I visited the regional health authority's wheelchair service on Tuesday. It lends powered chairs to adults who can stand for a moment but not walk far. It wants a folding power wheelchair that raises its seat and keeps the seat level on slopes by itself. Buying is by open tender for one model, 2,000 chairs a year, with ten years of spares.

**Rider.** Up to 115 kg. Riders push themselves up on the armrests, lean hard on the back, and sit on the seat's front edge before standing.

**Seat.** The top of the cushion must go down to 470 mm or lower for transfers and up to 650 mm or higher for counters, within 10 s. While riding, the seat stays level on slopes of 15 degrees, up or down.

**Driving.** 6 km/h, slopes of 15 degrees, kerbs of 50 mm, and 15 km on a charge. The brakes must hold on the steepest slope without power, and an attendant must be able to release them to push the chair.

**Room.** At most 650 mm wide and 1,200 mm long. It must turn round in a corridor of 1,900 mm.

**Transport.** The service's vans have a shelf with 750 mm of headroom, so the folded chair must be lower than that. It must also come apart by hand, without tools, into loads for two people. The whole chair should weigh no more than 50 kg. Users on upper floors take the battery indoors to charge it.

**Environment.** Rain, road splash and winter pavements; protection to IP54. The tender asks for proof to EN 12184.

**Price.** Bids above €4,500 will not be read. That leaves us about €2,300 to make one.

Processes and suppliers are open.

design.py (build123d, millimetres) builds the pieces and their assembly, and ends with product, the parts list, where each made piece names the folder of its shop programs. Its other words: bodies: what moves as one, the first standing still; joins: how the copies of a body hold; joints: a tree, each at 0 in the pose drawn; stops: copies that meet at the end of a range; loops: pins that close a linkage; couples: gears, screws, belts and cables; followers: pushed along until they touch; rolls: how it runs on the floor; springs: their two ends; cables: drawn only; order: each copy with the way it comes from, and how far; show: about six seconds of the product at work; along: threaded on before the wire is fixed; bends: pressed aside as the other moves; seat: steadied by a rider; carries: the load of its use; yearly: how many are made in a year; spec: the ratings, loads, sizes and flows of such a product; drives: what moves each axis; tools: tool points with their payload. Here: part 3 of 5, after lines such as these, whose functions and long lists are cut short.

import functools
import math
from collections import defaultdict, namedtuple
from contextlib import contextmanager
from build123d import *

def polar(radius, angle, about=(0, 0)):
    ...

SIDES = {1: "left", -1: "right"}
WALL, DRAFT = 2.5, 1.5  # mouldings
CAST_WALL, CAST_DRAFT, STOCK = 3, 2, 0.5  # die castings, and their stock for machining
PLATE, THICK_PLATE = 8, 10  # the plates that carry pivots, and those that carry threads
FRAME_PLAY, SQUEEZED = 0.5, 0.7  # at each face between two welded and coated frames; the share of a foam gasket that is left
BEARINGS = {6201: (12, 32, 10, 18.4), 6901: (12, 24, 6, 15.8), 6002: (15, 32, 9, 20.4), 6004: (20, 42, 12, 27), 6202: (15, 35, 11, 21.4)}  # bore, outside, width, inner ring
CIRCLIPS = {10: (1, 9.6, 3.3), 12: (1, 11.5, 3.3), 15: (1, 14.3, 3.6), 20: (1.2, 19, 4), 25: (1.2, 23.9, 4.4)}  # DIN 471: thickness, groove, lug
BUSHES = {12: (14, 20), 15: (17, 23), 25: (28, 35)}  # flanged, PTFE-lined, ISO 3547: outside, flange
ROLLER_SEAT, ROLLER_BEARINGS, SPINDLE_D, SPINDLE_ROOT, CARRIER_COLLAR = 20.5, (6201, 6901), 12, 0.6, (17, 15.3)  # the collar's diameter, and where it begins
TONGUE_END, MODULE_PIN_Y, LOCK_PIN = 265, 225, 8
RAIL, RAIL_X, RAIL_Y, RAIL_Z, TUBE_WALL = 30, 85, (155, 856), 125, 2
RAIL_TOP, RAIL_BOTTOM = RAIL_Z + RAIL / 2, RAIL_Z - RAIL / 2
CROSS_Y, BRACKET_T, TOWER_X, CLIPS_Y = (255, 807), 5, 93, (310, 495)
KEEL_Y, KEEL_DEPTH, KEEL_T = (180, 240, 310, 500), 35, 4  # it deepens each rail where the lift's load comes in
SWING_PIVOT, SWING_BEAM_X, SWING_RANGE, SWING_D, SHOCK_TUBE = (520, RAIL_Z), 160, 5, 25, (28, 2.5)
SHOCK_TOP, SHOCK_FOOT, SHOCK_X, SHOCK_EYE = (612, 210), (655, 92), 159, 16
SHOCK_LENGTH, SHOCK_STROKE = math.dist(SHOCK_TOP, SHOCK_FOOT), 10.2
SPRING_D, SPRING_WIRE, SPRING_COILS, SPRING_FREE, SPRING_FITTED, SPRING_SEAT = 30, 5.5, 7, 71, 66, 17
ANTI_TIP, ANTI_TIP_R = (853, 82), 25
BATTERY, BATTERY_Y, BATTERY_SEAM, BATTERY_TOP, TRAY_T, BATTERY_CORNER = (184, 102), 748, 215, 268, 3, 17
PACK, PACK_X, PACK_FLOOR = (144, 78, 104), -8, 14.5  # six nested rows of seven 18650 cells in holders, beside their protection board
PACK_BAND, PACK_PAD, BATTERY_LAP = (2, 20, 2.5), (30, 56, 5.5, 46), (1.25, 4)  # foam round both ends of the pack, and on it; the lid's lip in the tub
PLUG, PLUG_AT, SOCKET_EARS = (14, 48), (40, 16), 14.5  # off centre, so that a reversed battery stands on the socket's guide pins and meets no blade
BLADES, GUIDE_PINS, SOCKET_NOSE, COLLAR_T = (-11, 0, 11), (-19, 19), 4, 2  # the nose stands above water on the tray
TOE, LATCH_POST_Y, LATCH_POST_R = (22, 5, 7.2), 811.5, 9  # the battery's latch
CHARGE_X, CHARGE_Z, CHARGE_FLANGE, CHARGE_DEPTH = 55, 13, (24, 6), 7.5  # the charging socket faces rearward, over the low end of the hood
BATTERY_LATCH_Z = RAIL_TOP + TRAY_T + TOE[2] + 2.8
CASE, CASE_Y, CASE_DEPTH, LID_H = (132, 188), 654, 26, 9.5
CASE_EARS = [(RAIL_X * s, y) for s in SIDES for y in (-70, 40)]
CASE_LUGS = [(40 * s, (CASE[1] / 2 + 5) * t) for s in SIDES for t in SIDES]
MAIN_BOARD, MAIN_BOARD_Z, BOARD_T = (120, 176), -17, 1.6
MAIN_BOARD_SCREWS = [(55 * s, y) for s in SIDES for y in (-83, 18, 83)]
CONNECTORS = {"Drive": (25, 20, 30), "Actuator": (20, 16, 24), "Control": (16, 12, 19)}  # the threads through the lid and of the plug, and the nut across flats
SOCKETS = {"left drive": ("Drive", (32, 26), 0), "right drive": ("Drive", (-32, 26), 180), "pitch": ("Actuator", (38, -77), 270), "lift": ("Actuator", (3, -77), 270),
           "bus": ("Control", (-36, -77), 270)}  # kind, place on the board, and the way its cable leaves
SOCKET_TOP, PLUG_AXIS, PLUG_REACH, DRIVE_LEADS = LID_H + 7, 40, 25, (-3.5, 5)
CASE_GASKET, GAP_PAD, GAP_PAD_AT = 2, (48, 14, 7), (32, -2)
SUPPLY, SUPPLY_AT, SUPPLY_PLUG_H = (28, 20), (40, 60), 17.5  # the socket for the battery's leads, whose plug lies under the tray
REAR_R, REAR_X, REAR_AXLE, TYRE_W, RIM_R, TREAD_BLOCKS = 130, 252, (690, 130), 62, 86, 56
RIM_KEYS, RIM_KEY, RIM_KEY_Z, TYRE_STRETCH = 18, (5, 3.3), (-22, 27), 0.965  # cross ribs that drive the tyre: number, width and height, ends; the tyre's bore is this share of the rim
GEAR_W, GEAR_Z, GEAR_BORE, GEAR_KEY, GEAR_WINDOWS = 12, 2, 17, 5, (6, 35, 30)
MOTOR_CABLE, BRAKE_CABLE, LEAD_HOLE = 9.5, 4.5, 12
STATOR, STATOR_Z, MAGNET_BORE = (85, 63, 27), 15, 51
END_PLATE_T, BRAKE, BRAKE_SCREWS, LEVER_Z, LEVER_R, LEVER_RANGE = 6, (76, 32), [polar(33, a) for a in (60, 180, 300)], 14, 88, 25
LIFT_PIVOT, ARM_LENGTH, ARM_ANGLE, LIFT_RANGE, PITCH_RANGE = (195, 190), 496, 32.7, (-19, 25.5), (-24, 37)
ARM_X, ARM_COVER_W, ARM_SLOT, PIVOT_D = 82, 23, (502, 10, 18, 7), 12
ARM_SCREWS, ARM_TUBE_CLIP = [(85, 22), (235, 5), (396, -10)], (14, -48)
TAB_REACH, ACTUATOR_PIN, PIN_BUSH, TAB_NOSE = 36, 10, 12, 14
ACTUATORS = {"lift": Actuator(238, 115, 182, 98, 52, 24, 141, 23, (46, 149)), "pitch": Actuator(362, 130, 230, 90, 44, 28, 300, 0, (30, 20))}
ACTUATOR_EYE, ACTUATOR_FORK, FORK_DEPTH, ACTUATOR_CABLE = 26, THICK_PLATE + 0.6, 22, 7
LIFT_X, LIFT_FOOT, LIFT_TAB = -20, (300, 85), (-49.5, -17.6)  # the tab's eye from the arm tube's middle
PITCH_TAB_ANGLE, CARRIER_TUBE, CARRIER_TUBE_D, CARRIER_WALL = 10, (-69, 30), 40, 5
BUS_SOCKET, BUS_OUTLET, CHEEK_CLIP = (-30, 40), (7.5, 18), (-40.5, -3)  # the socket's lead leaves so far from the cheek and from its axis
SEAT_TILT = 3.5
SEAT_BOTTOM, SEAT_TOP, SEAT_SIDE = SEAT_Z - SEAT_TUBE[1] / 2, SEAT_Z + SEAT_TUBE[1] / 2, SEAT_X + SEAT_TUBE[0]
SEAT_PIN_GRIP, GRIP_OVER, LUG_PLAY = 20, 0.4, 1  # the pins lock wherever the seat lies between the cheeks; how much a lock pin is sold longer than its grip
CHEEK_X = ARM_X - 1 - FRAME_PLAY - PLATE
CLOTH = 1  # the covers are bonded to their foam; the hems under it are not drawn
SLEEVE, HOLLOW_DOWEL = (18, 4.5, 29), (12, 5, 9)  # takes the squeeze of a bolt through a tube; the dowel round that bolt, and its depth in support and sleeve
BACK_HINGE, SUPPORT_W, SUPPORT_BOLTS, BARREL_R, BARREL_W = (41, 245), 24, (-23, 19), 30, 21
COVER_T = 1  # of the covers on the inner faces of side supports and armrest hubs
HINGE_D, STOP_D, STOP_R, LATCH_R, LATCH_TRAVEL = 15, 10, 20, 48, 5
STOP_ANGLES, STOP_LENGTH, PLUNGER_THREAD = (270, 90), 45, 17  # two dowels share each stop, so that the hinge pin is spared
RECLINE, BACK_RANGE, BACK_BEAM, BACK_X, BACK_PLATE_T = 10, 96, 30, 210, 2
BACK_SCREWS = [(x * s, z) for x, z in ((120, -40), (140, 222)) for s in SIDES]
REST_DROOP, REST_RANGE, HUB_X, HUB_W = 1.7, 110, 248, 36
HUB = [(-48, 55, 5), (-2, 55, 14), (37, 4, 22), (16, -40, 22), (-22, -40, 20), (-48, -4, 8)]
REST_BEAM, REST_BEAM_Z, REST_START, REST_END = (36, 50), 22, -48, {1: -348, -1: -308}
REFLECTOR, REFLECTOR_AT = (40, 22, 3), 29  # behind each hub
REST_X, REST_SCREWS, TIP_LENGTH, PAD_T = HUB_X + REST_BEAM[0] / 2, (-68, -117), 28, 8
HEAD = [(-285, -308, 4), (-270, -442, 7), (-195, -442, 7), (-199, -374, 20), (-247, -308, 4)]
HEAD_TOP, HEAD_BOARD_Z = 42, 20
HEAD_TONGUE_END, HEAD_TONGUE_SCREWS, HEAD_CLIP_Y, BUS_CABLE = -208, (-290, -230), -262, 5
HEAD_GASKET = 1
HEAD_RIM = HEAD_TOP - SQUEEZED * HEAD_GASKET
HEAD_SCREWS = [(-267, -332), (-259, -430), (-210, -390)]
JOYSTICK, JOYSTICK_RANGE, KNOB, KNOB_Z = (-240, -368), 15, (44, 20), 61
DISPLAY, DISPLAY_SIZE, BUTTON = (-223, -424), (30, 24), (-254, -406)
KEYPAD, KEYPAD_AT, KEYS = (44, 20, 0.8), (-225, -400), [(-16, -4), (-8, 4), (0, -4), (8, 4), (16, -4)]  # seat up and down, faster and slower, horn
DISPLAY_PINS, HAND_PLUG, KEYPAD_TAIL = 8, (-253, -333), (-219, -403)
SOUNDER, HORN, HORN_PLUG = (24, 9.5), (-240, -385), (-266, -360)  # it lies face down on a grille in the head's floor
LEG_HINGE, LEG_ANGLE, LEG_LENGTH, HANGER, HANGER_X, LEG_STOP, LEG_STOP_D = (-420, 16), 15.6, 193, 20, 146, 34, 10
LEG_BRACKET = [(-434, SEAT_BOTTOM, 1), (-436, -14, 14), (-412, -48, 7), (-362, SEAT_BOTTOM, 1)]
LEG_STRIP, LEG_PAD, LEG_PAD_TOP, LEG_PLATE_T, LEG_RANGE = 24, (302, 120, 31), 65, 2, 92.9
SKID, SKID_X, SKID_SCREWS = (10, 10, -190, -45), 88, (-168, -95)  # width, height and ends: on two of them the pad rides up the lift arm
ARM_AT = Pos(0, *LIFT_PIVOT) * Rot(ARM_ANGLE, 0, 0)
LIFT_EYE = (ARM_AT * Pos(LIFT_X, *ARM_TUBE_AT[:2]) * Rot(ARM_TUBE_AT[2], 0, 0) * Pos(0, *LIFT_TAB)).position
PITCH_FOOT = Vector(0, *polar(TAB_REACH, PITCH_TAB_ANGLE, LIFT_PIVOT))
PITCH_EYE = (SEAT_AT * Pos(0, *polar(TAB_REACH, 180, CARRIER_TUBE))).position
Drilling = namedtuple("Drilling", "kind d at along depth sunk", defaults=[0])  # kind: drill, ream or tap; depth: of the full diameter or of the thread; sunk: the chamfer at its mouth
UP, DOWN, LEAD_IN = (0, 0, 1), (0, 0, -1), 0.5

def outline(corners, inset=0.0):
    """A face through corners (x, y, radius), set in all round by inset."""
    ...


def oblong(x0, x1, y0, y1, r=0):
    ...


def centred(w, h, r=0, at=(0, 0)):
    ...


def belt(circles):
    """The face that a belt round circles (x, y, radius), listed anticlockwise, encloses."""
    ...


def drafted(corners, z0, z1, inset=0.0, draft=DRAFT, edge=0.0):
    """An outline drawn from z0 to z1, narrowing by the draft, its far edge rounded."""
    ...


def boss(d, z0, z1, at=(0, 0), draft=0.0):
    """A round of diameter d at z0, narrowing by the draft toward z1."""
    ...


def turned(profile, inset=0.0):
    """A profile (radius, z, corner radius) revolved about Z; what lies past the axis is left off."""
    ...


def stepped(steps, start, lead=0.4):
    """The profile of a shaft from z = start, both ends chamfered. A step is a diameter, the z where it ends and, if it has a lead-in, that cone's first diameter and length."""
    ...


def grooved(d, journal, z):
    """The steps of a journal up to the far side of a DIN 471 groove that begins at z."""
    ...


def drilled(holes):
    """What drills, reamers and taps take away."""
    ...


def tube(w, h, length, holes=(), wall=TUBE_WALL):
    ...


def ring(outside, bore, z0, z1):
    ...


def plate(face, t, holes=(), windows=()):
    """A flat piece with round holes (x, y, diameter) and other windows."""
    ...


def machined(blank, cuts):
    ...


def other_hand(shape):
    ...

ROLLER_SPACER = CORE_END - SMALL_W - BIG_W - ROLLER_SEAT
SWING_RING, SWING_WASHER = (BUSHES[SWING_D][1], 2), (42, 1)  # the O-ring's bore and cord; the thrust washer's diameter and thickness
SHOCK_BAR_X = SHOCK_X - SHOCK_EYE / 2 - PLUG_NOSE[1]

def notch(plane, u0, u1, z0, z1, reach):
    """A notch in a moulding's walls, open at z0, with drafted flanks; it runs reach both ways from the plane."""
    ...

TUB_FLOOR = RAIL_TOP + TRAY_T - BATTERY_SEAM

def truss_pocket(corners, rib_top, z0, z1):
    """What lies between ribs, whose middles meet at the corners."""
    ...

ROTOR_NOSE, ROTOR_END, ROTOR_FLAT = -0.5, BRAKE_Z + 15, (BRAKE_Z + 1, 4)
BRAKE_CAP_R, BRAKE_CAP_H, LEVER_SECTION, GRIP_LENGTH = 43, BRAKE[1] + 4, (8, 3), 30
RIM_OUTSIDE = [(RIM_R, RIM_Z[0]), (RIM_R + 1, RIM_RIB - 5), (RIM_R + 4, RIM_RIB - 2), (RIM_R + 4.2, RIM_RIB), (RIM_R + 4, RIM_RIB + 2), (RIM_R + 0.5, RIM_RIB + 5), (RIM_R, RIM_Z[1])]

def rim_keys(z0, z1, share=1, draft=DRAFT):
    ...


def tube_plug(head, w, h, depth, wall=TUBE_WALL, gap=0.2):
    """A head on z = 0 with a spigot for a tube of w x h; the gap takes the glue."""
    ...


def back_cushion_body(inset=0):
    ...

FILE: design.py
def make_back_cushion():
    return machined(back_cushion_body(CLOTH), [boss(14, 0, 5, p, 10) for p in BACK_SCREWS])


def make_back_cover():
    return machined(back_cushion_body(), back_cushion_body(CLOTH))


# ---------------------------------------------------------------- armrests

STOPS_ON_REST = [angle - SEAT_TILT - REST_DROOP for angle in STOP_ANGLES]
SPIGOT_END, SPIGOT_PADS = REST_START - 88, (REST_START - 84, REST_START - 6)
SPIGOT_HALF, SPIGOT_Z = REST_BEAM[1] / 2 - TUBE_WALL - 0.05, (TUBE_WALL + 0.3, REST_BEAM[0] - TUBE_WALL - 0.3)
PIN_DEPTH, STOP_REACH, PAD_H = 26, 13.5, 29
HUB_SKIN, HUB_RIB, HUB_WAY, STOP_SEAT = 4, 4, 11, STOP_D + 0.2  # HUB_WAY: the room over the spigot's ribs, for the cable
HUB_POCKETS = [[(-45, 1.5, 3), (-27, -9, 4), (-8, 25.5, 4), (-45, 39, 2)], [(-44, 51, 2.5), (-44, 44.5, 2.5), (0, 31, 30), (17, 24, 2.2), (-4, 51, 9)],
               [(1, -21, 3), (1, -35.5, 3), (13, -35.5, 12), (23, -12, 3)], [(-37.5, -10.5, 2), (-19.5, -35.5, 12), (-6.5, -35.5, 3), (-6.5, -30, 3), (-14, -22.5, 6), (-9, -12.5, 2), (-11.5, -10.5, 2), (-22, -16, 8), (-34.5, -8, 2)]]
SPIGOT_BAYS = [[(-47, 2.5), (-47, 42), (-57, 42), (-90, 2)], [(-57, 42), (-90, 2), (-98, 2), (-127, 42)], [(-98, 2), (-127, 42), (-135, 42), (-135, 2.5)]]
STOP_ENDS = [(angle + turn, way) for angle in STOPS_ON_REST for turn, way in ((0, 1), (REST_RANGE, -1))]  # and the way from each into its slot
STOP_SEATS = [polar(STOP_R, angle + 0.25 * way) for angle, way in STOP_ENDS]
HUB_BORE = [Drilling("ream", HINGE_D, (0, 0, 0), UP, PIN_DEPTH + 1)]
HUB_SCREW_HOLES = [Drilling("tap", 5, (y, REST_BEAM_Z - SPIGOT_HALF, REST_BEAM[0] / 2), (0, 1, 0), 10) for y in REST_SCREWS]


def rest_hub_body():
    half = SPIGOT_HALF - 0.6
    with BuildPart() as body:
        add(drafted(HUB, 0, HUB_W, edge=3))
        add(drafted(oblong(SPIGOT_END, -30, REST_BEAM_Z - half, REST_BEAM_Z + half, 3), 0, SPIGOT_Z[1], draft=1))
        add(drafted(oblong(*SPIGOT_PADS, REST_BEAM_Z - SPIGOT_HALF - 1.2, REST_BEAM_Z + SPIGOT_HALF + 1.2), 0, PAD_H, draft=1.2))
    return body.part


@functools.cache
def rest_hub_casting():
    """The spigot's flanges run on, between the pockets, to the two stops."""
    floor, web = HUB_W - HUB_SKIN, SPIGOT_Z[1] - HUB_SKIN
    with BuildPart() as casting:
        add(rest_hub_body())
        with BuildSketch():
            for angle in STOPS_ON_REST:  # the dowels' slots, with stock at their ends
                SlotArc(Edge.make_three_point_arc(*(polar(STOP_R - 0.8, angle + turn) for turn in (6.5, REST_RANGE / 2, REST_RANGE - 6.5))), STOP_D + 3.4)
            add(belt([(*polar(16, 50), 2.8), (*polar(23.5, 49), 4.3)]))
        extrude(amount=floor, taper=1.2, mode=Mode.SUBTRACT)
        add([drafted(pocket, 0, floor, draft=1.2) for pocket in HUB_POCKETS], mode=Mode.SUBTRACT)
        add([truss_pocket(bay, HUB_RIB, 0, web) for bay in SPIGOT_BAYS], mode=Mode.SUBTRACT)
        add(drafted(oblong(SPIGOT_END - 5, -35, REST_BEAM_Z - 5, REST_BEAM_Z + 5, 2), 0, HUB_WAY, draft=5), mode=Mode.SUBTRACT)
        add(boss(HINGE_D - 0.8, 0, floor, draft=1), mode=Mode.SUBTRACT)
        add(drafted(oblong(SPIGOT_END - 5, REST_START - 0.01, -20, 70), -1, SPIGOT_Z[0], draft=0), mode=Mode.SUBTRACT)
    return casting.part


@functools.cache
def make_rest_hub_left():
    pads = [drafted(oblong(SPIGOT_PADS[0] - 1, SPIGOT_PADS[1] + 1, *sorted(REST_BEAM_Z + s * h for h in (SPIGOT_HALF, 40))), 0, HUB_W, draft=0) for s in SIDES]
    return machined(rest_hub_casting(), pads + [boss(STOP_SEAT, -1, STOP_REACH + 1, p) for p in STOP_SEATS] + drilled(HUB_BORE + HUB_SCREW_HOLES))


def make_rest_hub_right():
    return other_hand(make_rest_hub_left())


def make_hub_cover_left():
    return plate(outline(HUB), COVER_T, [(0, 0, 2 * BARREL_R)])


def make_hub_cover_right():
    return plate(outline(HUB), COVER_T, [(0, 0, 2 * BARREL_R)], [belt([(-38, 22, 3.5), (-21, 32, 3.5)])])  # for the bus


HINGE_CLIP = SEAT_SIDE - 1.35 - HUB_X
HINGE_PIN = stepped([*grooved(15, HINGE_D - 0.04, HINGE_CLIP - 1.1), (HINGE_D - 0.04, 0), (HINGE_D + 0.04, PIN_DEPTH)], BACK_X + 3 - HUB_X)


def make_hinge_pin():
    with BuildPart() as pin:
        add(turned(HINGE_PIN))
    return pin.part


def rest_beam_holes(side):
    """z runs forward from the hub."""
    holes = [(5.5, y) for y in REST_SCREWS] + ([(4, y) for y in HEAD_TONGUE_SCREWS] if side < 0 else [])
    return [Drilling("drill", d, (0, -REST_BEAM[1] / 2, REST_START - y), (0, 1, 0), 4) for d, y in holes]


def make_rest_beam_left():
    return tube(*REST_BEAM, REST_START - REST_END[1], rest_beam_holes(1))


def make_rest_beam_right():
    return tube(*REST_BEAM, REST_START - REST_END[-1], rest_beam_holes(-1))


def rest_tip_body(wall=0.0):
    w, h = REST_BEAM
    inset = wall and TUBE_WALL + 2.3
    with BuildPart() as body:
        add(drafted(centred(w, h, 6 if wall else 3), -16 if wall else 0, TIP_LENGTH + 1, inset, 0.8))
        add(Solid.extrude(Plane.YZ.offset(-w) * outline([(-h, -30), (h, -30), (h, TIP_LENGTH), (h / 2 - 8, TIP_LENGTH, 10), (-h, 2)], wall), (2 * w, 0, 0)), mode=Mode.INTERSECT)
    return body.part


def make_rest_tip():
    return machined(tube_plug(rest_tip_body(), *REST_BEAM, 16), rest_tip_body(WALL))


def rest_pad(length):
    with BuildPart() as pad:
        add(drafted(oblong(-REST_BEAM[0] / 2, REST_BEAM[0] / 2, -length, 0, 5), 0, PAD_T, draft=3, edge=3))
    return pad.part


def make_rest_pad_left():
    return rest_pad(REST_START - REST_END[1] + TIP_LENGTH)


def make_rest_pad_right():
    return rest_pad(REST_START - REST_END[-1])


HEAD_BOTTOM = REST_BEAM_Z - REST_BEAM[1] / 2
HEAD_TONGUE = oblong(-REST_X - 15.7, -REST_X + 15.7, REST_END[-1] - WALL, HEAD_TONGUE_END, 1)
HEAD_CLIP = Pos(BUS_CABLE / 4 + 4 - REST_X, HEAD_CLIP_Y, HEAD_BOTTOM + 16)
BUS_X = -REST_X - BUS_CABLE / 4 - 4


def control_head_body(wall=0.0):
    with BuildPart() as body:
        add(drafted(HEAD, HEAD_RIM, HEAD_BOTTOM + wall, wall, 1, 0 if wall else 2.5))
        add(drafted(HEAD_TONGUE, HEAD_RIM, HEAD_BOTTOM + TUBE_WALL + wall, wall, 1))
        add([boss(7.6 + 2 * wall, HEAD_BOTTOM, HEAD_BOARD_Z - WALL + wall, p, 1) for p in HEAD_SCREWS], mode=Mode.SUBTRACT)
    return body.part


def make_control_head():
    """Its tongue lies on the beam's floor, and two pads at the far end bear under the roof."""
    floor, roof, posts = HEAD_BOTTOM + TUBE_WALL, HEAD_BOTTOM + REST_BEAM[1] - TUBE_WALL - 0.1, [(-REST_X, y) for y in HEAD_TONGUE_SCREWS]
    clip, half = HEAD_CLIP.position, 0.55 * BUS_CABLE
    with BuildPart() as head:
        add(control_head_body())
        add(control_head_body(WALL), mode=Mode.SUBTRACT)
        add([drafted(centred(WALL, 24, 0, (s * (15.7 - WALL / 2) - REST_X, HEAD_TONGUE_END - 16)), HEAD_RIM, roof, draft=3) for s in SIDES])
        add([*(boss(7.5, floor + 1, floor + 12, p, 1) for p in posts), boss(8, floor + 1, clip.Z, tuple(clip)[:2], 1)])
        add([*(boss(2.8, floor + 12, floor - 1, p, 0.5) for p in posts), boss(2.9, clip.Z, floor + WALL, tuple(clip)[:2], 0.5)], mode=Mode.SUBTRACT)
        add([*(boss(3.4, HEAD_BOARD_Z + 1, HEAD_BOARD_Z - 4, p) for p in HEAD_SCREWS)], mode=Mode.SUBTRACT)
        add(boss(SOUNDER[0] + 4, HEAD_BOTTOM + 1, HEAD_BOTTOM + WALL + 4, HORN, 1) - boss(SOUNDER[0] + 0.3, HEAD_BOTTOM + WALL + 4, HEAD_BOTTOM + WALL, HORN, 1))
        add([boss(3, HEAD_BOTTOM + WALL + 1, HEAD_BOTTOM - 1, p, 1) for p in (HORN, *(polar(5, a, HORN) for a in range(0, 360, 60)))], mode=Mode.SUBTRACT)
        add([notch(Plane.XZ.offset(-y), BUS_X - half, BUS_X + half, HEAD_RIM + 0.5, HEAD_RIM - BUS_CABLE, 4) for y in (HEAD_TONGUE_END, REST_END[-1])], mode=Mode.SUBTRACT)  # for the bus
    return head.part


def make_control_lid():
    top = HEAD_TOP + WALL
    with BuildPart() as lid:
        add([drafted(HEAD, HEAD_TOP, top, edge=1.2), boss(38, top, top + 2, JOYSTICK, 40)])
        add([boss(6.2, HEAD_TOP, HEAD_BOARD_Z + BOARD_T, p, 1) for p in HEAD_SCREWS])
        add([boss(2.35, HEAD_BOARD_Z + BOARD_T, HEAD_TOP, p, 0.5) for p in HEAD_SCREWS], mode=Mode.SUBTRACT)
        add([boss(29, top + 3, HEAD_TOP - 1, JOYSTICK, 3), boss(10.6, HEAD_TOP - 1, top + 1, BUTTON), drafted(centred(*DISPLAY_SIZE, 2, DISPLAY), HEAD_TOP - 1, top + 1, -0.3, 0)], mode=Mode.SUBTRACT)
        add(drafted(centred(17, 3, 1, KEYPAD_TAIL), HEAD_TOP - 1, top + 1, draft=0), mode=Mode.SUBTRACT)
    return lid.part


HAND_BOARD = [(-277, -320, 2), (-265.5, -437, 2), (-200, -437, 2), (-203.5, -377, 12), (-245, -320, 2)]


def make_hand_board():
    return plate(outline(HAND_BOARD), BOARD_T, [(*p, 3.2) for p in HEAD_SCREWS])


def knob_body(wall=0.0):
    return drafted(centred(KNOB[0], KNOB[0], 13), 0, KNOB[1] - wall, wall, edge=5 - wall)


KNOB_HOLE = [Drilling("drill", 5.9, (0, 0, 0), UP, 9)]


def knob_moulding():
    with BuildPart() as knob:
        add(knob_body())
        add(knob_body(WALL), mode=Mode.SUBTRACT)
        add(boss(11, KNOB[1] - 1, 0, draft=1))
        add(boss(5.5, 0, KNOB[1] - WALL, draft=DRAFT), mode=Mode.SUBTRACT)
    return knob.part


def make_knob():
    return machined(knob_moulding(), drilled(KNOB_HOLE))

# ---------------------------------------------------------------- leg pad

LEG_STOP_AT = polar(HANGER / 2 + LEG_STOP_D / 2 + 0.03, -LEG_ANGLE, polar(LEG_STOP, 270 - LEG_ANGLE, LEG_HINGE))
HANGER_HOLES = [Drilling("drill", d, (HANGER / 2, 0, HANGER / 2 + z), (-1, 0, 0), HANGER + 1) for d, z in ((8.1, 0), (4, 113), (4, 170))]
LEG_PAD_Y, SKID_HOLES = -LEG_PAD_TOP - LEG_PAD[1] / 2, [(s * SKID_X, y) for s in SIDES for y in SKID_SCREWS]


def make_leg_bracket():
    return plate(outline(LEG_BRACKET), PLATE, [(*LEG_HINGE, 8.1), (*LEG_STOP_AT, 6.1), (-394, 14, 12)])


def make_hanger():
    return tube(HANGER, HANGER, LEG_LENGTH + HANGER / 2, HANGER_HOLES)


def make_leg_plate():
    """y runs up to the hinge; its top strip shows above the pad, with a tab over its window."""
    x, low, tab = 9.5, 1 - LEG_PAD_TOP, 13 - LEG_PAD_TOP
    window = outline([(-x, low, 1), (x, low, 1), (x, tab + 9), (x - 2, tab + 9), (x - 2, tab), (2 - x, tab), (2 - x, tab + 9), (-x, tab + 9)])
    holes = [*((x, -LEG_STRIP - 15, 3) for x in (-100, -24, 24, 100)), *((*p, 3.4) for p in SKID_HOLES)]
    return plate(outline(oblong(-HANGER_X, HANGER_X, 12 - LEG_LENGTH, -LEG_STRIP, 1)), LEG_PLATE_T, holes, [window])


def leg_pad_body(inset=0):
    with BuildPart() as body:
        add(drafted(centred(*LEG_PAD[:2], 18), 0, LEG_PAD[2] - inset, inset, 2, 9 - inset))
    return body.part


def make_leg_pad():
    return machined(leg_pad_body(CLOTH), [boss(10, 0, 4, (x, y - LEG_PAD_Y), 10) for x, y in SKID_HOLES])


def make_leg_cover():
    return machined(leg_pad_body(), leg_pad_body(CLOTH))


def skid_body(wall=0.0):
    """z runs rearward from the leg plate, y up to the hinge."""
    w, h, low, high = SKID
    side = outline([(low, -h), (low, h, h), (high - 40, h, 60), (high, 3.5), (high, -h)], wall)
    with BuildPart() as body:
        add(drafted(oblong(-w / 2, w / 2, low - 1, high + 1), 0, h + 1, wall, 1))
        extrude(Plane.YZ * side, amount=w, both=True, mode=Mode.INTERSECT)
    return body.part


def make_skid():
    with BuildPart() as skid:
        add(skid_body())
        add(skid_body(2).cut(*(boss(6.5, SKID[1], -1, (0, y), 1) for y in SKID_SCREWS)), mode=Mode.SUBTRACT)
        add([boss(2.3, 0, SKID[1] - 1.8, (0, y), 0.5) for y in SKID_SCREWS], mode=Mode.SUBTRACT)
    return skid.part


# ---------------------------------------------------------------- bought parts


def screw(profile, top, key):
    with BuildPart() as part:
        add(turned(profile))
        with BuildSketch(Plane.XY.offset(top)):
            RegularPolygon(key / 2, 6, major_radius=False)
        extrude(amount=-0.55 * key, mode=Mode.SUBTRACT)
    return part.part


def shank(d, length):
    return [(d / 2, 0), (d / 2, 0.6 - length), (d / 2 - 0.6, -length), (0, -length)]


def make_cap_screw(d, length):
    head, key = {3: (5.5, 2.5), 4: (7, 3), 5: (8.5, 4), 6: (10, 5), 8: (13, 6)}[d]
    return screw([(0, d), (0.45 * head, d), (head / 2, 0.9 * d), (head / 2, 0), *shank(d, length)], d, key)


def make_button_screw(d, length):
    head, key = {4: (7.6, 2.5), 5: (9.5, 3), 8: (14, 5)}[d]
    return screw([(0, 0.55 * d), (0.36 * head, 0.55 * d, 0.3 * d), (head / 2, 0.08 * d), (head / 2, 0), *shank(d, length)], 0.55 * d, key)


def make_tapping_screw(d, length):
    r, k = 0.95 * d, 0.83 * d
    return screw([(0, k), (0.65 * r, k), (r, 0.55 * k), (r, 0), (d / 2, 0), (d / 2, 0.8 * d - length), (0.1 * d, -length), (0, -length)], k, 0.6 * d)


def make_shoulder_screw(d, length):
    thread, reach, head, k, key = {8: (6, 11, 13, 5.5, 4), 10: (8, 13, 16, 7, 5)}[d]
    return screw([(0, length + k), (head / 2 - 0.6, length + k), (head / 2, length + k - 0.6), (head / 2, length), (d / 2, length), (d / 2, 0), *shank(thread, reach)], length + k, key)


def make_lock_nut():
    with BuildPart() as nut:
        with BuildSketch():
            RegularPolygon(6.5, 6, major_radius=False)
        extrude(amount=6.8)
        add(boss(12.2, 6.8, 9.2, draft=20))
        add(boss(8, 0, 9.2), mode=Mode.SUBTRACT)
    return nut.part


def make_dowel(d, length):
    with BuildPart() as dowel:
        add(turned(stepped([(d, length)], 0, d / 10)))
    return dowel.part


def make_bearing_spacer():
    return ring(SPINDLE_D + 2, SPINDLE_D + 0.1, 0, ROLLER_SPACER)


def make_stop_spacer():
    return ring(LEG_STOP_D, 6, 0, 12)


def make_hollow_dowel():
    with BuildPart() as dowel:
        add(turned(stepped([(HOLLOW_DOWEL[0], sum(HOLLOW_DOWEL[1:]))], 0, 0.6)))
        add(boss(8.4, -1, 20), mode=Mode.SUBTRACT)
    return dowel.part


def make_circlip(d):
    t, groove, lug = CIRCLIPS[d]
    with BuildPart() as clip:
        with BuildSketch():
            with Locations((0, 0.4)):
                Circle(groove / 2 + 0.55 * lug)
            with Locations((0, -groove / 2 - lug / 2 + 1)):
                Rectangle(9, lug + 2)
            Circle(groove / 2, mode=Mode.SUBTRACT)
            Rectangle(2.6, d, align=(Align.CENTER, Align.MAX), mode=Mode.SUBTRACT)
        extrude(amount=t)
    return clip.part


def make_inner_ring(number, corner=0):
    bore, outside, width, shoulder = BEARINGS[number]
    with BuildPart() as inner:
        add(turned([(bore / 2, 0, corner), (shoulder / 2, 0), (shoulder / 2, width), (bore / 2, width, corner)]))
    return inner.part


def make_outer_ring(number):
    bore, outside, width, shoulder = BEARINGS[number]
    land, seal = (outside - shoulder + bore) / 2, shoulder / 2 + 0.05
    with BuildPart() as outer:
        add(turned([(land, 0), (outside / 2, 0), (outside / 2, width), (land, width), (land, width - 0.3), (seal, width - 0.3), (seal, 0.3), (land, 0.3)]))
    return outer.part


def make_bush(bore, length):
    """Flanged, PTFE-lined: the flange stands on z = 0."""
    r, (outside, flange) = bore / 2, (d / 2 for d in BUSHES[bore])
    t = outside - r
    with BuildPart() as bush:
        add(turned([(r, t, t + 0.3), (flange, t), (flange, 0), (outside, 0), (outside, t + 0.6 - length), (outside - 0.2, t - length), (r, t - length)]))
    return bush.part


def make_plain_bush():
    with BuildPart() as bush:
        add(turned([(5, 0), (5.8, 0), (6, 0.6), (6, THICK_PLATE - 0.6), (5.8, THICK_PLATE), (5, THICK_PLATE)]))
    return bush.part


def make_pivot_ring():
    bore, cord = SWING_RING
    with BuildPart() as o_ring:
        Torus((bore + cord) / 2, cord / 2)
    return o_ring.part


def make_thrust_washer():
    return ring(SWING_WASHER[0], SWING_D, 0, SWING_WASHER[1])


def make_shaft_seal():
    with BuildPart() as seal:
        add(turned([(14, 0), (20, 0), (20, 7), (18, 7), (18, 2), (14.6, 2), (15, 6.5), (14, 6.5), (12.5, 5)]))
    return seal.part


def make_key():
    with BuildPart() as key:
        with BuildSketch():
            SlotOverall(GEAR_W, GEAR_KEY)
        extrude(amount=GEAR_KEY)
    return key.part


def make_lock_pin(grip):
    with BuildPart() as pin:
        add(turned([(0, 17), (3, 17), (3, 14), (7, 14, 1.5), (7, 0), (LOCK_PIN / 2, 0), (LOCK_PIN / 2, -grip - 6), (2.8, -grip - 7), (0, -grip - 7)]))
        with Locations(*((3.1 * s, 0, -grip - GRIP_OVER - 1.3) for s in SIDES)):
            Sphere(1.5)
    return pin.part


def make_clevis_pin():
    with BuildPart() as pin:
        add(turned(stepped([(9.98, -ACTUATOR_EYE - 1.1), (9.6, -ACTUATOR_EYE), (9.98, 0), (15, 3)], -ACTUATOR_EYE - 3.5)))
    return pin.part


def eye(z):
    """An actuator's fork, for a plate and a pin along x."""
    return [Solid.make_cylinder(ACTUATOR_PIN / 2 + 0.05, 60, Plane((-30, 0, z), z_dir=(1, 0, 0))), Solid.make_box(ACTUATOR_FORK, 60, 2 * FORK_DEPTH, Plane((-ACTUATOR_FORK / 2, -30, z - FORK_DEPTH)))]


def make_actuator_case(name):
    a = ACTUATORS[name]
    mouth = a.closed - 24
    with BuildPart() as case:
        add(drafted(centred(a.width, a.depth, 7, (a.offset, 0)), a.low, a.high, draft=0, edge=4))
        add([boss(33, a.high, mouth), boss(35, mouth - 14, mouth), boss(11, (a.low + a.high) / 2, a.gland[1], (a.gland[0], 0))])
        extrude(Plane.YZ * belt([(0, 0, 13), (12, a.low, 1), (-12, a.low, 1)]), amount=ACTUATOR_EYE / 2, both=True)
        add([*eye(0), boss(25.3, a.closed - a.rod, mouth)], mode=Mode.SUBTRACT)
    return case.part


def make_actuator_rod(name):
    """Its eye lies on z = 0."""
    with BuildPart() as rod:
        add(boss(25, -ACTUATORS[name].rod, -20))
        extrude(Plane.YZ * belt([(0, 0, 12), (-11, -21, 1), (11, -21, 1)]), amount=ACTUATOR_EYE / 2, both=True)
        add(eye(0), mode=Mode.SUBTRACT)
    return rod.part


def shock_eye(z, bore):
    return Plane((-SHOCK_EYE / 2 + 0.1, 0, z), z_dir=(1, 0, 0)) * ring(20, bore, 0, SHOCK_EYE - 0.2)


SHOCK_MOUTH, PISTON = SPRING_SEAT + 22, 6


def make_shock_body():
    """z runs up from the lower eye."""
    seat, chamber = SPRING_SEAT + SPRING_FITTED, SHOCK_MOUTH + 8
    with BuildPart() as body:
        add(turned([(4.05, SHOCK_MOUTH), (9, SHOCK_MOUTH), (9, seat), (15, seat), (15, seat + 4), (12, seat + 5), (12, SHOCK_LENGTH - 16), (6, SHOCK_LENGTH - 12), (6, SHOCK_LENGTH - 7), (0, SHOCK_LENGTH - 7),
                    (0, chamber + PISTON + SHOCK_STROKE), (7.05, chamber + PISTON + SHOCK_STROKE), (7.05, chamber), (4.05, chamber)]))
        add(shock_eye(SHOCK_LENGTH, 10.02))
    return body.part


def make_shock_rod():
    chamber = SHOCK_MOUTH + 8
    with BuildPart() as rod:
        add(turned([(0, 7), (6, 7), (6, SPRING_SEAT - 3), (15, SPRING_SEAT - 3), (15, SPRING_SEAT), (9.5, SPRING_SEAT), (9.5, SPRING_SEAT + 4), (4, SPRING_SEAT + 4), (4, chamber), (7, chamber), (7, chamber + PISTON), (0, chamber + PISTON)]))
        add(shock_eye(0, 10.06))
    return rod.part


def make_shock_spring():
    with BuildPart() as spring:
        coil = Edge.make_helix(SPRING_FITTED / SPRING_COILS, SPRING_FITTED, (SPRING_D - SPRING_WIRE) / 2)
        with BuildSketch(Plane(coil @ 0, z_dir=coil % 0)):
            Circle(SPRING_WIRE / 2)
        sweep(path=coil, is_frenet=True)
        add(drafted(centred(2 * SPRING_D, 2 * SPRING_D), 0, SPRING_FITTED, draft=0), mode=Mode.INTERSECT)
    return spring.part


def make_stator():
    outside, bore, stack = STATOR
    with BuildPart() as stator:
        add(ring(outside, bore, 0, stack))
        for z, way in ((0, -1), (stack, 1)):  # the end windings
            add(turned([(bore / 2 + 1.3, z), (outside / 2 - 2.2, z), (outside / 2 - 2.2, z + 5.5 * way, 2), (bore / 2 + 1.3, z + 5.5 * way, 2)]))
        with Locations((0, 0, stack / 2)):
            with PolarLocations(bore / 2, 18):
                Box(2.4, 1.2, stack, mode=Mode.SUBTRACT)
    return stator.part


def make_magnet_ring():
    return ring(STATOR[1] - 1.2, MAGNET_BORE, -2, STATOR[2] + 2)


def make_brake_body():
    d, h = BRAKE
    with BuildPart() as body:
        add(ring(d, 19, 0, h))
        add([boss(52, 2, 8), *(boss(4.3, 0, h, p) for p in BRAKE_SCREWS), *(boss(7.6, h - 8, h, p) for p in BRAKE_SCREWS)], mode=Mode.SUBTRACT)
        add([boss(58, LEVER_Z - 0.1, LEVER_Z + LEVER_SECTION[1] + 0.1), drafted([(0, -4.1), (50, -4.1), polar(4.1, 90 + LEVER_RANGE, polar(50, LEVER_RANGE)), polar(4.1, 90 + LEVER_RANGE)], LEVER_Z - 0.1, LEVER_Z + LEVER_SECTION[1] + 0.1, draft=0)], mode=Mode.SUBTRACT)
    return body.part


def make_brake_disc():
    with BuildPart() as disc:
        add([boss(18, 1.2, 13), boss(50, 2.2, 7.8)])
        add(boss(10, 0, 14) - drafted(oblong(ROTOR_FLAT[1] + 0.02, 8, -8, 8), 0, 14, draft=0), mode=Mode.SUBTRACT)
    return disc.part


def make_brake_lever():
    w, t = LEVER_SECTION
    with BuildPart() as lever:
        add([ring(57.8, 40, LEVER_Z, LEVER_Z + t), drafted(oblong(25, LEVER_R - 4, -w / 2, w / 2), LEVER_Z, LEVER_Z + t, draft=0)])
    return lever.part


def make_rear_tyre():
    """It is stretched onto the rim, whose cross ribs lie in the grooves of its bore."""
    half = TYRE_W / 2
    with BuildPart() as tyre:
        add(turned([*((TYRE_STRETCH * r, z) for r, z in RIM_OUTSIDE), RIM_OUTSIDE[-1], (RIM_R + 2, half, 1), (REAR_R - 6, half, 17), (REAR_R + 0.5, 0, 28), (REAR_R - 6, -half, 17), (RIM_R + 2, -half + 3, 1)]))
        add([ring(2 * REAR_R + 4, 2 * REAR_R - 9, z - 1, z + 1) for z in (-13, 13)] + rim_keys(-half, RIM_KEY_Z[1], TYRE_STRETCH, 0), mode=Mode.SUBTRACT)
        sipes = [Pos(REAR_R - 4.5, 0, 24 * s) * Rot(0, -38 * s, 0) * Solid.make_box(12, 3, 17, Plane((-4.5, -1.5, -8.5))) for s in SIDES]
        sipes += [Rot(0, 0, 3) * Pos(REAR_R, 0, 6.5 * s) * Rot(30 * s, 0, 0) * Solid.make_box(6, 2, 8, Plane((-3.5, -1, -4))) for s in SIDES]
        add([Rot(0, 0, 360 * (k + 0.25) / TREAD_BLOCKS) * sipe for k in range(TREAD_BLOCKS) for sipe in sipes], mode=Mode.SUBTRACT)
    return tyre.part


def make_anti_tip_wheel():
    with BuildPart() as wheel:
        add(turned([(4.05, 0.1), (ANTI_TIP_R, 0.1, 6), (ANTI_TIP_R, 19.9, 6), (4.05, 19.9)]))
    return wheel.part


def make_cell_pack():
    with BuildPart() as pack:
        add(drafted(centred(*PACK[:2], 4), 0, PACK[2], draft=0, edge=3))
    return pack.part


def make_pack_band():
    t, w, _ = PACK_BAND
    return plate(outline(centred(*PACK[:2], 4), -t), w, windows=[outline(centred(*PACK[:2], 4))])


def make_pack_pad():
    return plate(outline(centred(*PACK_PAD[:2], 2)), PACK_PAD[2])


def make_battery_plug():
    """It stands on the tub's underside, with a pocket for the socket's nose."""
    pocket, top = SOCKET_NOSE + SQUEEZED * COLLAR_T, PACK_FLOOR - 0.3
    with BuildPart() as plug:
        add([drafted(centred(*PLUG, 1), 0, WALL, -2.5, 0), drafted(centred(*PLUG, 1), WALL, top, -4.5, 0)])
        add(drafted(centred(*PLUG, 1), 0, pocket, -0.8, 5), mode=Mode.SUBTRACT)
        add([*(drafted(centred(8, 1.58, 0, (0, y)), 0, top - 2, draft=0) for y in BLADES), *(boss(4.2, 0, top - 0.6, (0, y)) for y in GUIDE_PINS)], mode=Mode.SUBTRACT)
    return plug.part


def make_socket_collar():
    return plate(outline(centred(*PLUG, 1), 0.3), COLLAR_T, [(0, y, 4) for y in GUIDE_PINS], [outline(centred(7.8, 1.7, 0, (0, y))) for y in BLADES])


def make_battery_socket():
    """z = 0 is the tray's top. The pointed pins lead the blades."""
    with BuildPart() as socket:
        add([drafted(centred(*PLUG, 1), -TRAY_T, SOCKET_NOSE, draft=0), drafted(centred(*PLUG, 1), -TRAY_T, -16, -3, 0)])
        add(drafted(centred(2 * SOCKET_EARS + 9, 10, 4), -TRAY_T, -TRAY_T - 3, draft=0))
        add([boss(3.4, -TRAY_T, -TRAY_T - 3, (s * SOCKET_EARS, 0)) for s in SIDES], mode=Mode.SUBTRACT)
        add([drafted(centred(7.6, 1.5, 0, (0, y)), 0, SOCKET_NOSE + 6.5, draft=0) for y in BLADES])
        add([Pos(0, y) * turned([(0, 0), (2, 0), (2, SOCKET_NOSE + 6.8), (0.4, SOCKET_NOSE + 9.2), (0, SOCKET_NOSE + 9.2)]) for y in GUIDE_PINS])
    return socket.part


SUPPLY_FLANGE, SUPPLY_BARB = LID_H - WALL - SQUEEZED * CASE_GASKET, LID_H + 3.5


def supply_nose(z0, z1, inset):
    """One corner is cut off, as a key."""
    x, y = (size / 2 for size in SUPPLY)
    return drafted([(-x, -y, 2), (x, -y, 2), (x, y - 4), (x - 4, y), (-x, y, 2)], z0, z1, inset, 0)


def make_supply_socket():
    """z = 0 is the rim of the controller's case. It stands on the main board, and its flange presses a gasket under the lid."""
    y = SUPPLY[1] / 2 - 1.5
    with BuildPart() as socket:
        add([drafted(centred(*SUPPLY, 2), MAIN_BOARD_Z + BOARD_T, LID_H + 0.5, draft=0), drafted(centred(*SUPPLY, 2), SUPPLY_FLANGE - 2, SUPPLY_FLANGE, -3, 0), supply_nose(LID_H, SOCKET_TOP + 2, 1.5)])
        extrude(Plane.YZ * outline([(-y - 0.7, SUPPLY_BARB), (y + 0.7, SUPPLY_BARB), (y, SUPPLY_BARB + 2), (-y, SUPPLY_BARB + 2)]), amount=2.5, both=True)
    return socket.part


def make_supply_plug():
    """It goes over the socket's nose; the windows of its two arms catch under the barbs, and its leads leave along -x."""
    foot, y = LID_H + 1, SUPPLY[1] / 2
    with BuildPart() as plug:
        add(drafted(centred(*SUPPLY, 2), foot, foot + SUPPLY_PLUG_H, draft=0, edge=1.5))
        add([supply_nose(foot, SOCKET_TOP + 2, 1.4), drafted(centred(5.4, 3 * y), SUPPLY_BARB - 0.1, SUPPLY_BARB + 2.2, draft=0)], mode=Mode.SUBTRACT)
        add([drafted(centred(10, 2 * y - 2.8), foot, foot + 14, draft=0) - drafted(centred(10, 2 * y - 6), foot, foot + 14, draft=0),
             *(drafted(centred(0.8, 3, 0, (4.6 * s, (y - 1.5) * t)), foot, foot + 14, draft=0) for s in SIDES for t in SIDES)], mode=Mode.SUBTRACT)
    return plug.part


def make_supply_gasket():
    return plate(outline(centred(*SUPPLY, 2), -3), CASE_GASKET, windows=[outline(centred(*SUPPLY, 2))])


CLIP_BAND, CLIP_LEGS = 1.2, 2.6


def clip_reach(d):
    """From a P-clip's screw to its cable."""
    return d / 2 + 8


def make_p_clip(d):
    """Its screw stands on the origin; the cable runs along y, at -x."""
    centre = (-clip_reach(d), d / 2 + CLIP_BAND)
    with BuildPart() as clip:
        with BuildSketch(Plane.XZ):
            add(outline(oblong(centre[0], 5, 0, CLIP_LEGS)))
            with Locations(centre):
                Circle(centre[1])
                Circle(d / 2, mode=Mode.SUBTRACT)
        extrude(amount=5, both=True)
        add(boss(4.4, -1, CLIP_LEGS + 1), mode=Mode.SUBTRACT)
    return clip.part


def make_case_gasket():
    return plate(outline(centred(*CASE, 7), -CASE_GASKET / 2), CASE_GASKET, windows=[outline(centred(*CASE, 7), CASE_GASKET / 2)])


def make_head_gasket():
    """It lies on the head's rim, and grips the joystick's collar, the button and the display."""
    return plate(outline(HEAD), HEAD_GASKET, [(*JOYSTICK, 26.4), (*BUTTON, 9.4), *((*p, 6.6) for p in HEAD_SCREWS)], [outline(centred(*DISPLAY_SIZE, 2, DISPLAY), 0.3), outline(centred(17, 3, 1, KEYPAD_TAIL))])


def make_lever_seal():
    """It is stuck over the cap's notch. The lever stands in a hole, and parts the lips of the slit as it is turned."""
    (w, t), top = LEVER_SECTION, LEVER_Z + 10
    lean, middle = top / BRAKE_CAP_H, LEVER_Z + t / 2
    with BuildPart() as seal:
        with BuildSketch(Plane.XZ.rotated((0, 0, -16))):
            Polygon((BRAKE_CAP_R, 0), (BRAKE_CAP_R + 1.5, 0), (BRAKE_CAP_R + 1.5 - lean, top), (BRAKE_CAP_R - lean, top), align=None)
        revolve(axis=Axis.Z, revolution_arc=60)
        add([drafted(oblong(30, 50, -w / 2, w / 2), LEVER_Z, LEVER_Z + t, draft=0), drafted(oblong(30, 50, 0, 22), middle - 0.1, middle + 0.1, draft=0)], mode=Mode.SUBTRACT)
    return seal.part


def make_gap_pad():
    return plate(outline(centred(*GAP_PAD[:2], 1)), GAP_PAD[2])


def make_bus_socket():
    """A circular connector M12 with a thread M16 x 1.5, put through the cheek from behind; its back is moulded onto the cable, which leaves along x."""
    depth, reach = BUS_OUTLET
    with BuildPart() as socket:
        add(turned([(0, -5), (6, -5), (6, 4), (8, 4), (8, -PLATE), (10, -PLATE), (10, -PLATE - 2.5), (7.5, -PLATE - 2.5), (7.5, -PLATE - depth - 6.5, 3), (0, -PLATE - depth - 6.5)]))
        add(Plane((0, 0, -PLATE - depth), z_dir=(1, 0, 0)) * boss(9, 0, reach, draft=3))
    return socket.part


def make_charging_socket():
    """Its flange stands on z = 0; the plug is held in its dish by a magnet."""
    with BuildPart() as socket:
        add(turned([(0, 3), (8.5, 3), (10, CHARGE_FLANGE[1]), (CHARGE_FLANGE[0] / 2, CHARGE_FLANGE[1], 0.8), (CHARGE_FLANGE[0] / 2, 0), (8, 0), (8, -CHARGE_DEPTH), (0, -CHARGE_DEPTH)]))
    return socket.part


def make_charging_cap():
    """It is stretched over the socket's flange; its tether is not drawn."""
    r, h = CHARGE_FLANGE[0] / 2, CHARGE_FLANGE[1]
    with BuildPart() as cap:
        add(turned([(0, h), (r - 0.2, h), (r - 0.2, 1.5), (r + 1.5, 1.5), (r + 1.5, h + 1.5, 1.2), (0, h + 1.5)]))
        add(drafted(oblong(-5, 5, -r - 9, -r + 3, 3), h - 0.5, h + 1.5, draft=0) - boss(2 * r, 0, h))  # the tab for a finger
    return cap.part


def make_board_socket(kind):
    """It stands on the main board; its flange, with an O-ring, is drawn under the lid by a nut."""
    panel, plug, _ = CONNECTORS[kind]
    flange, top = (z - MAIN_BOARD_Z - BOARD_T for z in (LID_H - WALL, SOCKET_TOP))
    with BuildPart() as socket:
        add(turned(stepped([(panel, flange - 2), (panel + 4, flange), (panel, top)], 0)))
        add(boss(plug, top - 8, top), mode=Mode.SUBTRACT)
    return socket.part


def make_angled_plug(kind):
    """Its coupling ring stands on z = 0, and the cable leaves along x."""
    (panel, plug, _), axis = CONNECTORS[kind], PLUG_AXIS - SOCKET_TOP
    with BuildPart() as body:
        add(turned(stepped([(plug, 0), (panel + 1, 11), (plug - 2, axis)], -7.5)))
        add(drafted(oblong(-plug / 2, PLUG_REACH, -plug / 2, plug / 2, 3), axis - 7, axis + 7, draft=0, edge=2.5))
    return body.part


def make_bus_plug():
    with BuildPart() as plug:
        add(turned([(0, 0), (6, 0), (6, 8.5), (10, 8.5), (10, 14), (9.5, 14), (9.5, 45), (8.7, 45), (8.7, 55, 1), (0, 55)]))
    return plug.part


def make_thin_nut(d, flats, t):
    with BuildPart() as nut:
        with BuildSketch():
            RegularPolygon(flats / 2, 6, major_radius=False)
            Circle(d / 2, mode=Mode.SUBTRACT)
        extrude(amount=t)
    return nut.part


def make_cable_bush():
    r, bore = LEAD_HOLE / 2 + 0.3, MOTOR_CABLE / 2
    with BuildPart() as bush:
        add(turned([(bore, 2), (r + 1, 2), (r + 1, 0), (r, 0), (r, -3.4), (bore, -3.4)]))
    return bush.part


def make_tube_insert(size):
    with BuildPart() as insert:
        add(tube_plug(drafted(centred(size, size, 2), 0, 2, edge=1.2), size, size, size / 2 - 5, gap=-0.1))
    return insert.part


def make_plunger_body():
    with BuildPart() as body:
        with BuildSketch():
            RegularPolygon(6.5, 6, major_radius=False)
        extrude(amount=6)
        add(boss(10, 0, -PLUNGER_THREAD))
        add([boss(5.06, -PLUNGER_THREAD, 7), boss(7.6, -6, LATCH_TRAVEL - 4)], mode=Mode.SUBTRACT)
    return body.part


def make_plunger_pin():
    tip = -PLUNGER_THREAD - LATCH_TRAVEL
    with BuildPart() as pin:
        add(turned([(0, tip), (2.1, tip), (2.5, tip + 0.4), (2.5, -6), (3.7, -6), (3.7, -4), (2.5, -4), (2.5, 6.3), (6.5, 6.3), (6.5, 14, 2), (10.5, 18, 2), (10.5, 26.3, 3), (0, 26.3)]))
    return pin.part


STICK_DROP = HEAD_TOP - HEAD_BOARD_Z - BOARD_T


def make_joystick_base():
    with BuildPart() as base:
        add([drafted(centred(28, 28, 3), -STICK_DROP, HEAD_RIM - HEAD_TOP, draft=0), boss(27, HEAD_RIM - HEAD_TOP, 4)])
        Sphere(11.05, mode=Mode.SUBTRACT)
    return base.part


def make_joystick_stick():
    neck = KNOB_Z - HEAD_TOP
    with BuildPart() as stick:
        Sphere(11)
        add(turned([(0, 8), (6, 8), (11, 13, 1), (13, neck - 1), (13, neck), (0, neck)]))  # the boot
        add(drafted([polar(2.8 if k % 2 else 3.1, 10 * k) for k in range(36)], neck, neck + 8.5, draft=0))  # the knurled stem for the knob
    return stick.part


def make_reflector():
    with BuildPart() as reflector:
        add(drafted(centred(*REFLECTOR[:2], 4), 0, REFLECTOR[2], draft=0, edge=1))
    return reflector.part


def make_sounder():
    """Its mouth lies on z = 0."""
    with BuildPart() as sounder:
        add(turned([(0, 2), (7, 2), (7, 0), (SOUNDER[0] / 2, 0), (SOUNDER[0] / 2, SOUNDER[1], 1), (0, SOUNDER[1])]))
    return sounder.part


def make_display():
    with BuildPart() as display:
        add([drafted(centred(*DISPLAY_SIZE, 2), STICK_DROP - 3, STICK_DROP + WALL, draft=0), drafted(centred(10.2, 2.6, 0, (0, DISPLAY_PINS)), 0, STICK_DROP - 3, draft=0)])
    return display.part


def make_keypad():
    with BuildPart() as keypad:
        add(drafted(centred(*KEYPAD[:2], 3), 0, KEYPAD[2], draft=0))
        add([boss(9, KEYPAD[2], KEYPAD[2] + 0.5, p, 60) for p in KEYS])
    return keypad.part


def make_power_button():
    with BuildPart() as button:
        add([drafted(centred(6, 6), 0, STICK_DROP - 2, draft=0), turned([(0, STICK_DROP - 2), (5, STICK_DROP - 2), (5, STICK_DROP + 6, 1.5), (0, STICK_DROP + 6)])])
    return button.part


def make_washer(t, outside=16, bore=8.4):
    return ring(outside, bore, 0, t)


# ---------------------------------------------------------------- where every copy sits, and the order of assembly

X, Y, Z = Vector(1, 0, 0), Vector(0, 1, 0), Vector(0, 0, 1)
FLIP = Rot(180, 0, 0)
PLACES, BODIES, JOINS, ORDER = defaultdict(list), defaultdict(list, base=[]), [], [[]]
JOINTS, STOPS, LOOPS, COUPLES, FOLLOWERS, SPRINGS, BENDS, DRIVES, WHEELS = ([] for _ in range(9))


def xyz(vector):
    return [round(c, 4) for c in Vector(vector)]


def axis_of(place):
    return Plane(place).z_dir


def across(x, y, z, angle=0):
    """z along +X; the piece's x and y lie along Y and Z, turned by the angle."""
    return Location(Plane((x, y, z), x_dir=(0, *polar(1, angle)), z_dir=X))


def outward(s, x, y, z, angle=None):
    """z outward on side s, for a left piece and its mirror image; or with the piece's x at the angle on both sides."""
    return Location(Plane((s * x, y, z), x_dir=(0, s, 0) if angle is None else (0, *polar(1, angle)), z_dir=s * X))


def lengthwise(way, x, y, z):
    """z rearward (1) or forward (-1), the piece's y up."""
    return Location(Plane((x, y, z), x_dir=-way * X, z_dir=way * Y))


def pair(x, t):
    """Where a left and a right plate of thickness t begin, whose inner faces lie at x."""
    return x, -x - t


def copy(piece, body, place, **joins):
    PLACES[piece].append(place)
    name = f"{piece}-{len(PLACES[piece])}"
    BODIES[body].append(name)
    for how, others in joins.items():
        JOINS.extend([name, other, how] for other in ([others] if isinstance(others, str) else others))
    return name


def put(names, *moves):
    """A step of the order; the moves lead from the place outward."""
    way = {"from": xyz(moves[0].normalized()), "travel": round(moves[0].length)} if len(moves) == 1 else {"path": [xyz(m) for m in moves]} if moves else {}
    ORDER[-1].append({"put": list(names), **way})
    return names


def fit(piece, body, place, *moves, **joins):
    return put([copy(piece, body, place, **joins)], *moves)[0]


def fit_all(piece, body, places, *moves, **joins):
    return put([copy(piece, body, place, **joins) for place in places], *moves)


def screws(piece, body, places, travel=60):
    return fit_all(piece, body, places, axis_of(places[0]) * travel)


def bearing(number, inner, outer, place, move, **joins):
    return put([copy(f"Bearing {number} inner ring", inner, place), copy(f"Bearing {number} outer ring", outer, place, **joins)], move)


@contextmanager
def group(name, *moves):
    ORDER.append([])
    yield
    steps = ORDER.pop()
    ORDER[-1].append({"group": name, "steps": steps})
    if moves:
        put(["@" + name], *moves)


def joint(name, on, place, kind="hinge", **more):
    """A joint about or along the z of the place; the body that it moves has its name."""
    JOINTS.append({"name": name, "type": kind, "on": on, "moves": name, "at": xyz(place.position), "axis": xyz(axis_of(place)), **more})


def stop(name, at, a, b):
    STOPS.append({"joint": name, "at": at, "between": [a, b]})


def strut(foot, eye):
    return Location(Plane(foot, x_dir=X, z_dir=Vector(eye) - Vector(foot)))


LIFT_AT, PITCH_AT = strut((LIFT_X, *LIFT_FOOT), LIFT_EYE), strut(PITCH_FOOT, PITCH_EYE)


RAIL_CLIPS = {1: ACTUATOR_CABLE, -1: 5}  # the cable that is clipped along each rail
BATTERY_AT = Pos(0, BATTERY_Y, BATTERY_SEAM)
BATTERY_SOCKET, SUPPLY_PLACE = BATTERY_AT * Pos(*PLUG_AT, TUB_FLOOR), Pos(SUPPLY_AT[0], CASE_Y + SUPPLY_AT[1], RAIL_BOTTOM)
ARM_CLIPS = [ARM_AT * across(-ARM_X, *p, angle) for p, angle in zip(ARM_SCREWS, (90, 270))]


def fit_tab(piece, body, at, move, welded_to):
    """A plate for an actuator's fork, centred on the place."""
    return fit(piece, body, at * Pos(0, 0, -THICK_PLATE / 2), move, weld=welded_to)


def fit_pin_bush(body, eye, tab):
    fit("Pin bush", body, across(eye.X - THICK_PLATE / 2, eye.Y, eye.Z), 20 * X, press=tab)


def fit_base_frame():
    """Like every frame it is welded, reamed and coated before any bush or insert goes in."""
    left = fit("Rail", "base", lengthwise(1, RAIL_X, RAIL_Y[0], RAIL_Z))
    members = fit_all("Cross member", "base", [across(RAIL / 2 - RAIL_X, y, RAIL_Z) for y in (*CROSS_Y, SWING_PIVOT[0])], 60 * Z, weld=left)
    rails, lugs, towers = [left, fit("Rail", "base", lengthwise(1, -RAIL_X, RAIL_Y[0], RAIL_Z), -60 * X, weld=members)], [], []
    foot = fit_tab("Actuator lug", "base", across(LIFT_X, *LIFT_FOOT), -80 * Z, members[0])
    for k, s in enumerate(SIDES):
        fit("Keel", "base", across(s * RAIL_X - KEEL_T / 2, 0, RAIL_BOTTOM), -60 * Z, weld=rails[k])
        beam = fit("Swing beam", "base", outward(s, RAIL_X + RAIL / 2, *SWING_PIVOT), 40 * s * X, weld=rails[k])
        fit("Swing stub", "base", outward(s, SWING_BEAM_X, *SWING_PIVOT), 40 * s * X, weld=beam)  # with 309L filler
        lugs.append(fit("Lift lug", "base", across(pair(CHEEK_X, PLATE)[k], *LIFT_PIVOT), 60 * Z, weld=rails[k]))
        towers.append(fit("Shock tower", "base", across(pair(TOWER_X, BRACKET_T)[k], *SHOCK_TOP), 60 * Z, weld=rails[k]))
        fit("Anti-tip bracket", "base", across(pair(RAIL_X + RAIL / 2, THICK_PLATE)[k], *ANTI_TIP), 80 * s * X, weld=rails[k])
    with group("pivot sleeve", 60 * Z):
        sleeve = fit("Pivot sleeve", "base", across(-CHEEK_X, *LIFT_PIVOT), weld=lugs)
        tab = fit_tab("Pivot tab", "base", across(0, *LIFT_PIVOT, PITCH_TAB_ANGLE), 100 * X, sleeve)
    bar = fit("Shock bar", "base", across(0, *SHOCK_TOP), 380 * X, weld=towers)
    for s in SIDES:
        fit("Bar plug", "base", outward(s, SHOCK_BAR_X, *SHOCK_TOP), 40 * s * X, weld=bar)
    fit("Battery tray", "base", Pos(0, BATTERY_Y, RAIL_TOP), 120 * Z, weld=rails)
    fit("Latch post", "base", lengthwise(1, 0, LATCH_POST_Y, BATTERY_LATCH_Z), 60 * Z, weld=members[1])
    fit_pin_bush("base", LIFT_AT.position, foot)
    fit_pin_bush("base", PITCH_FOOT, tab)
    for s, rail, lug in zip(SIDES, rails, lugs):
        fit("Bush 12", "base", outward(s, CHEEK_X + PLATE, *LIFT_PIVOT), 30 * s * X, press=lug)
        fit(f"Tube insert {RAIL}", "base", lengthwise(1, s * RAIL_X, RAIL_Y[1], RAIL_Z), 30 * Y, press=rail)
    for s, d in RAIL_CLIPS.items():
        clips = [Pos(s * RAIL_X, y, RAIL_TOP) * Rot(0, 0, 90 - 90 * s) for y in CLIPS_Y]
        fit_all(f"P-clip {d}", "base", clips, 20 * Z)
        screws("Tapping screw 4.2x13", "base", [at * Pos(0, 0, CLIP_LEGS) for at in clips])

def fit_controller():
    at = Pos(0, CASE_Y, RAIL_BOTTOM)
    with group("controller"):
        case = fit("Controller case", "base", at)
        fit_all("Gap pad", "base", [at * Pos(s * GAP_PAD_AT[0], GAP_PAD_AT[1], CAST_WALL - CASE_DEPTH) for s in SIDES], 40 * Z, glue=case)
        fit("Case gasket", "base", at * Pos(0, 0, -SQUEEZED * CASE_GASKET), 20 * Z)
        board = fit("Main board", "base", at * Pos(0, 0, MAIN_BOARD_Z), 40 * Z)
        put([copy(f"{kind} socket", "base", at * Pos(*p, MAIN_BOARD_Z + BOARD_T), solder=board) for kind, p, _ in SOCKETS.values()], 40 * Z)
        supply = fit("Supply socket", "base", SUPPLY_PLACE, 40 * Z, solder=board)
        fit("Supply gasket", "base", SUPPLY_PLACE * Pos(0, 0, SUPPLY_FLANGE), 30 * Z, glue=supply)
        screws("Cap screw M3x6", "base", [at * Pos(*p, MAIN_BOARD_Z + BOARD_T) for p in MAIN_BOARD_SCREWS])
        fit("Controller lid", "base", at, 40 * Z)
        screws("Button screw M4x8", "base", [at * Pos(*p, 3) for p in CASE_LUGS])
        put([copy(f"{kind} nut", "base", at * Pos(*p, LID_H)) for kind, p, _ in SOCKETS.values()], 20 * Z)
        fit("Supply plug", "base", SUPPLY_PLACE, 20 * Z, snap=supply)
    socket = copy("Battery socket", "base", BATTERY_SOCKET)
    put(["@controller", socket], -120 * Z)  # the socket hangs on the leads of the supply plug
    screws("Tapping screw 4.2x13", "base", [at * Pos(*p, -4) * FLIP for p in CASE_EARS], 80)
    screws("Cap screw M3x6", "base", [BATTERY_SOCKET * Pos(s * SOCKET_EARS, 0, -TRAY_T - 3) * FLIP for s in SIDES], 80)
    fit("Socket collar", "base", BATTERY_SOCKET * Pos(0, 0, SOCKET_NOSE), 20 * Z, glue=socket)


def plug_at(name):
    _, (x, y), angle = SOCKETS[name]
    return Pos(x, CASE_Y + y, RAIL_BOTTOM + SOCKET_TOP) * Rot(0, 0, angle)


def plug_in(names, *moves):
    put([copy(f"{SOCKETS[name][0]} plug", "base", plug_at(name)) for name in names], *moves)
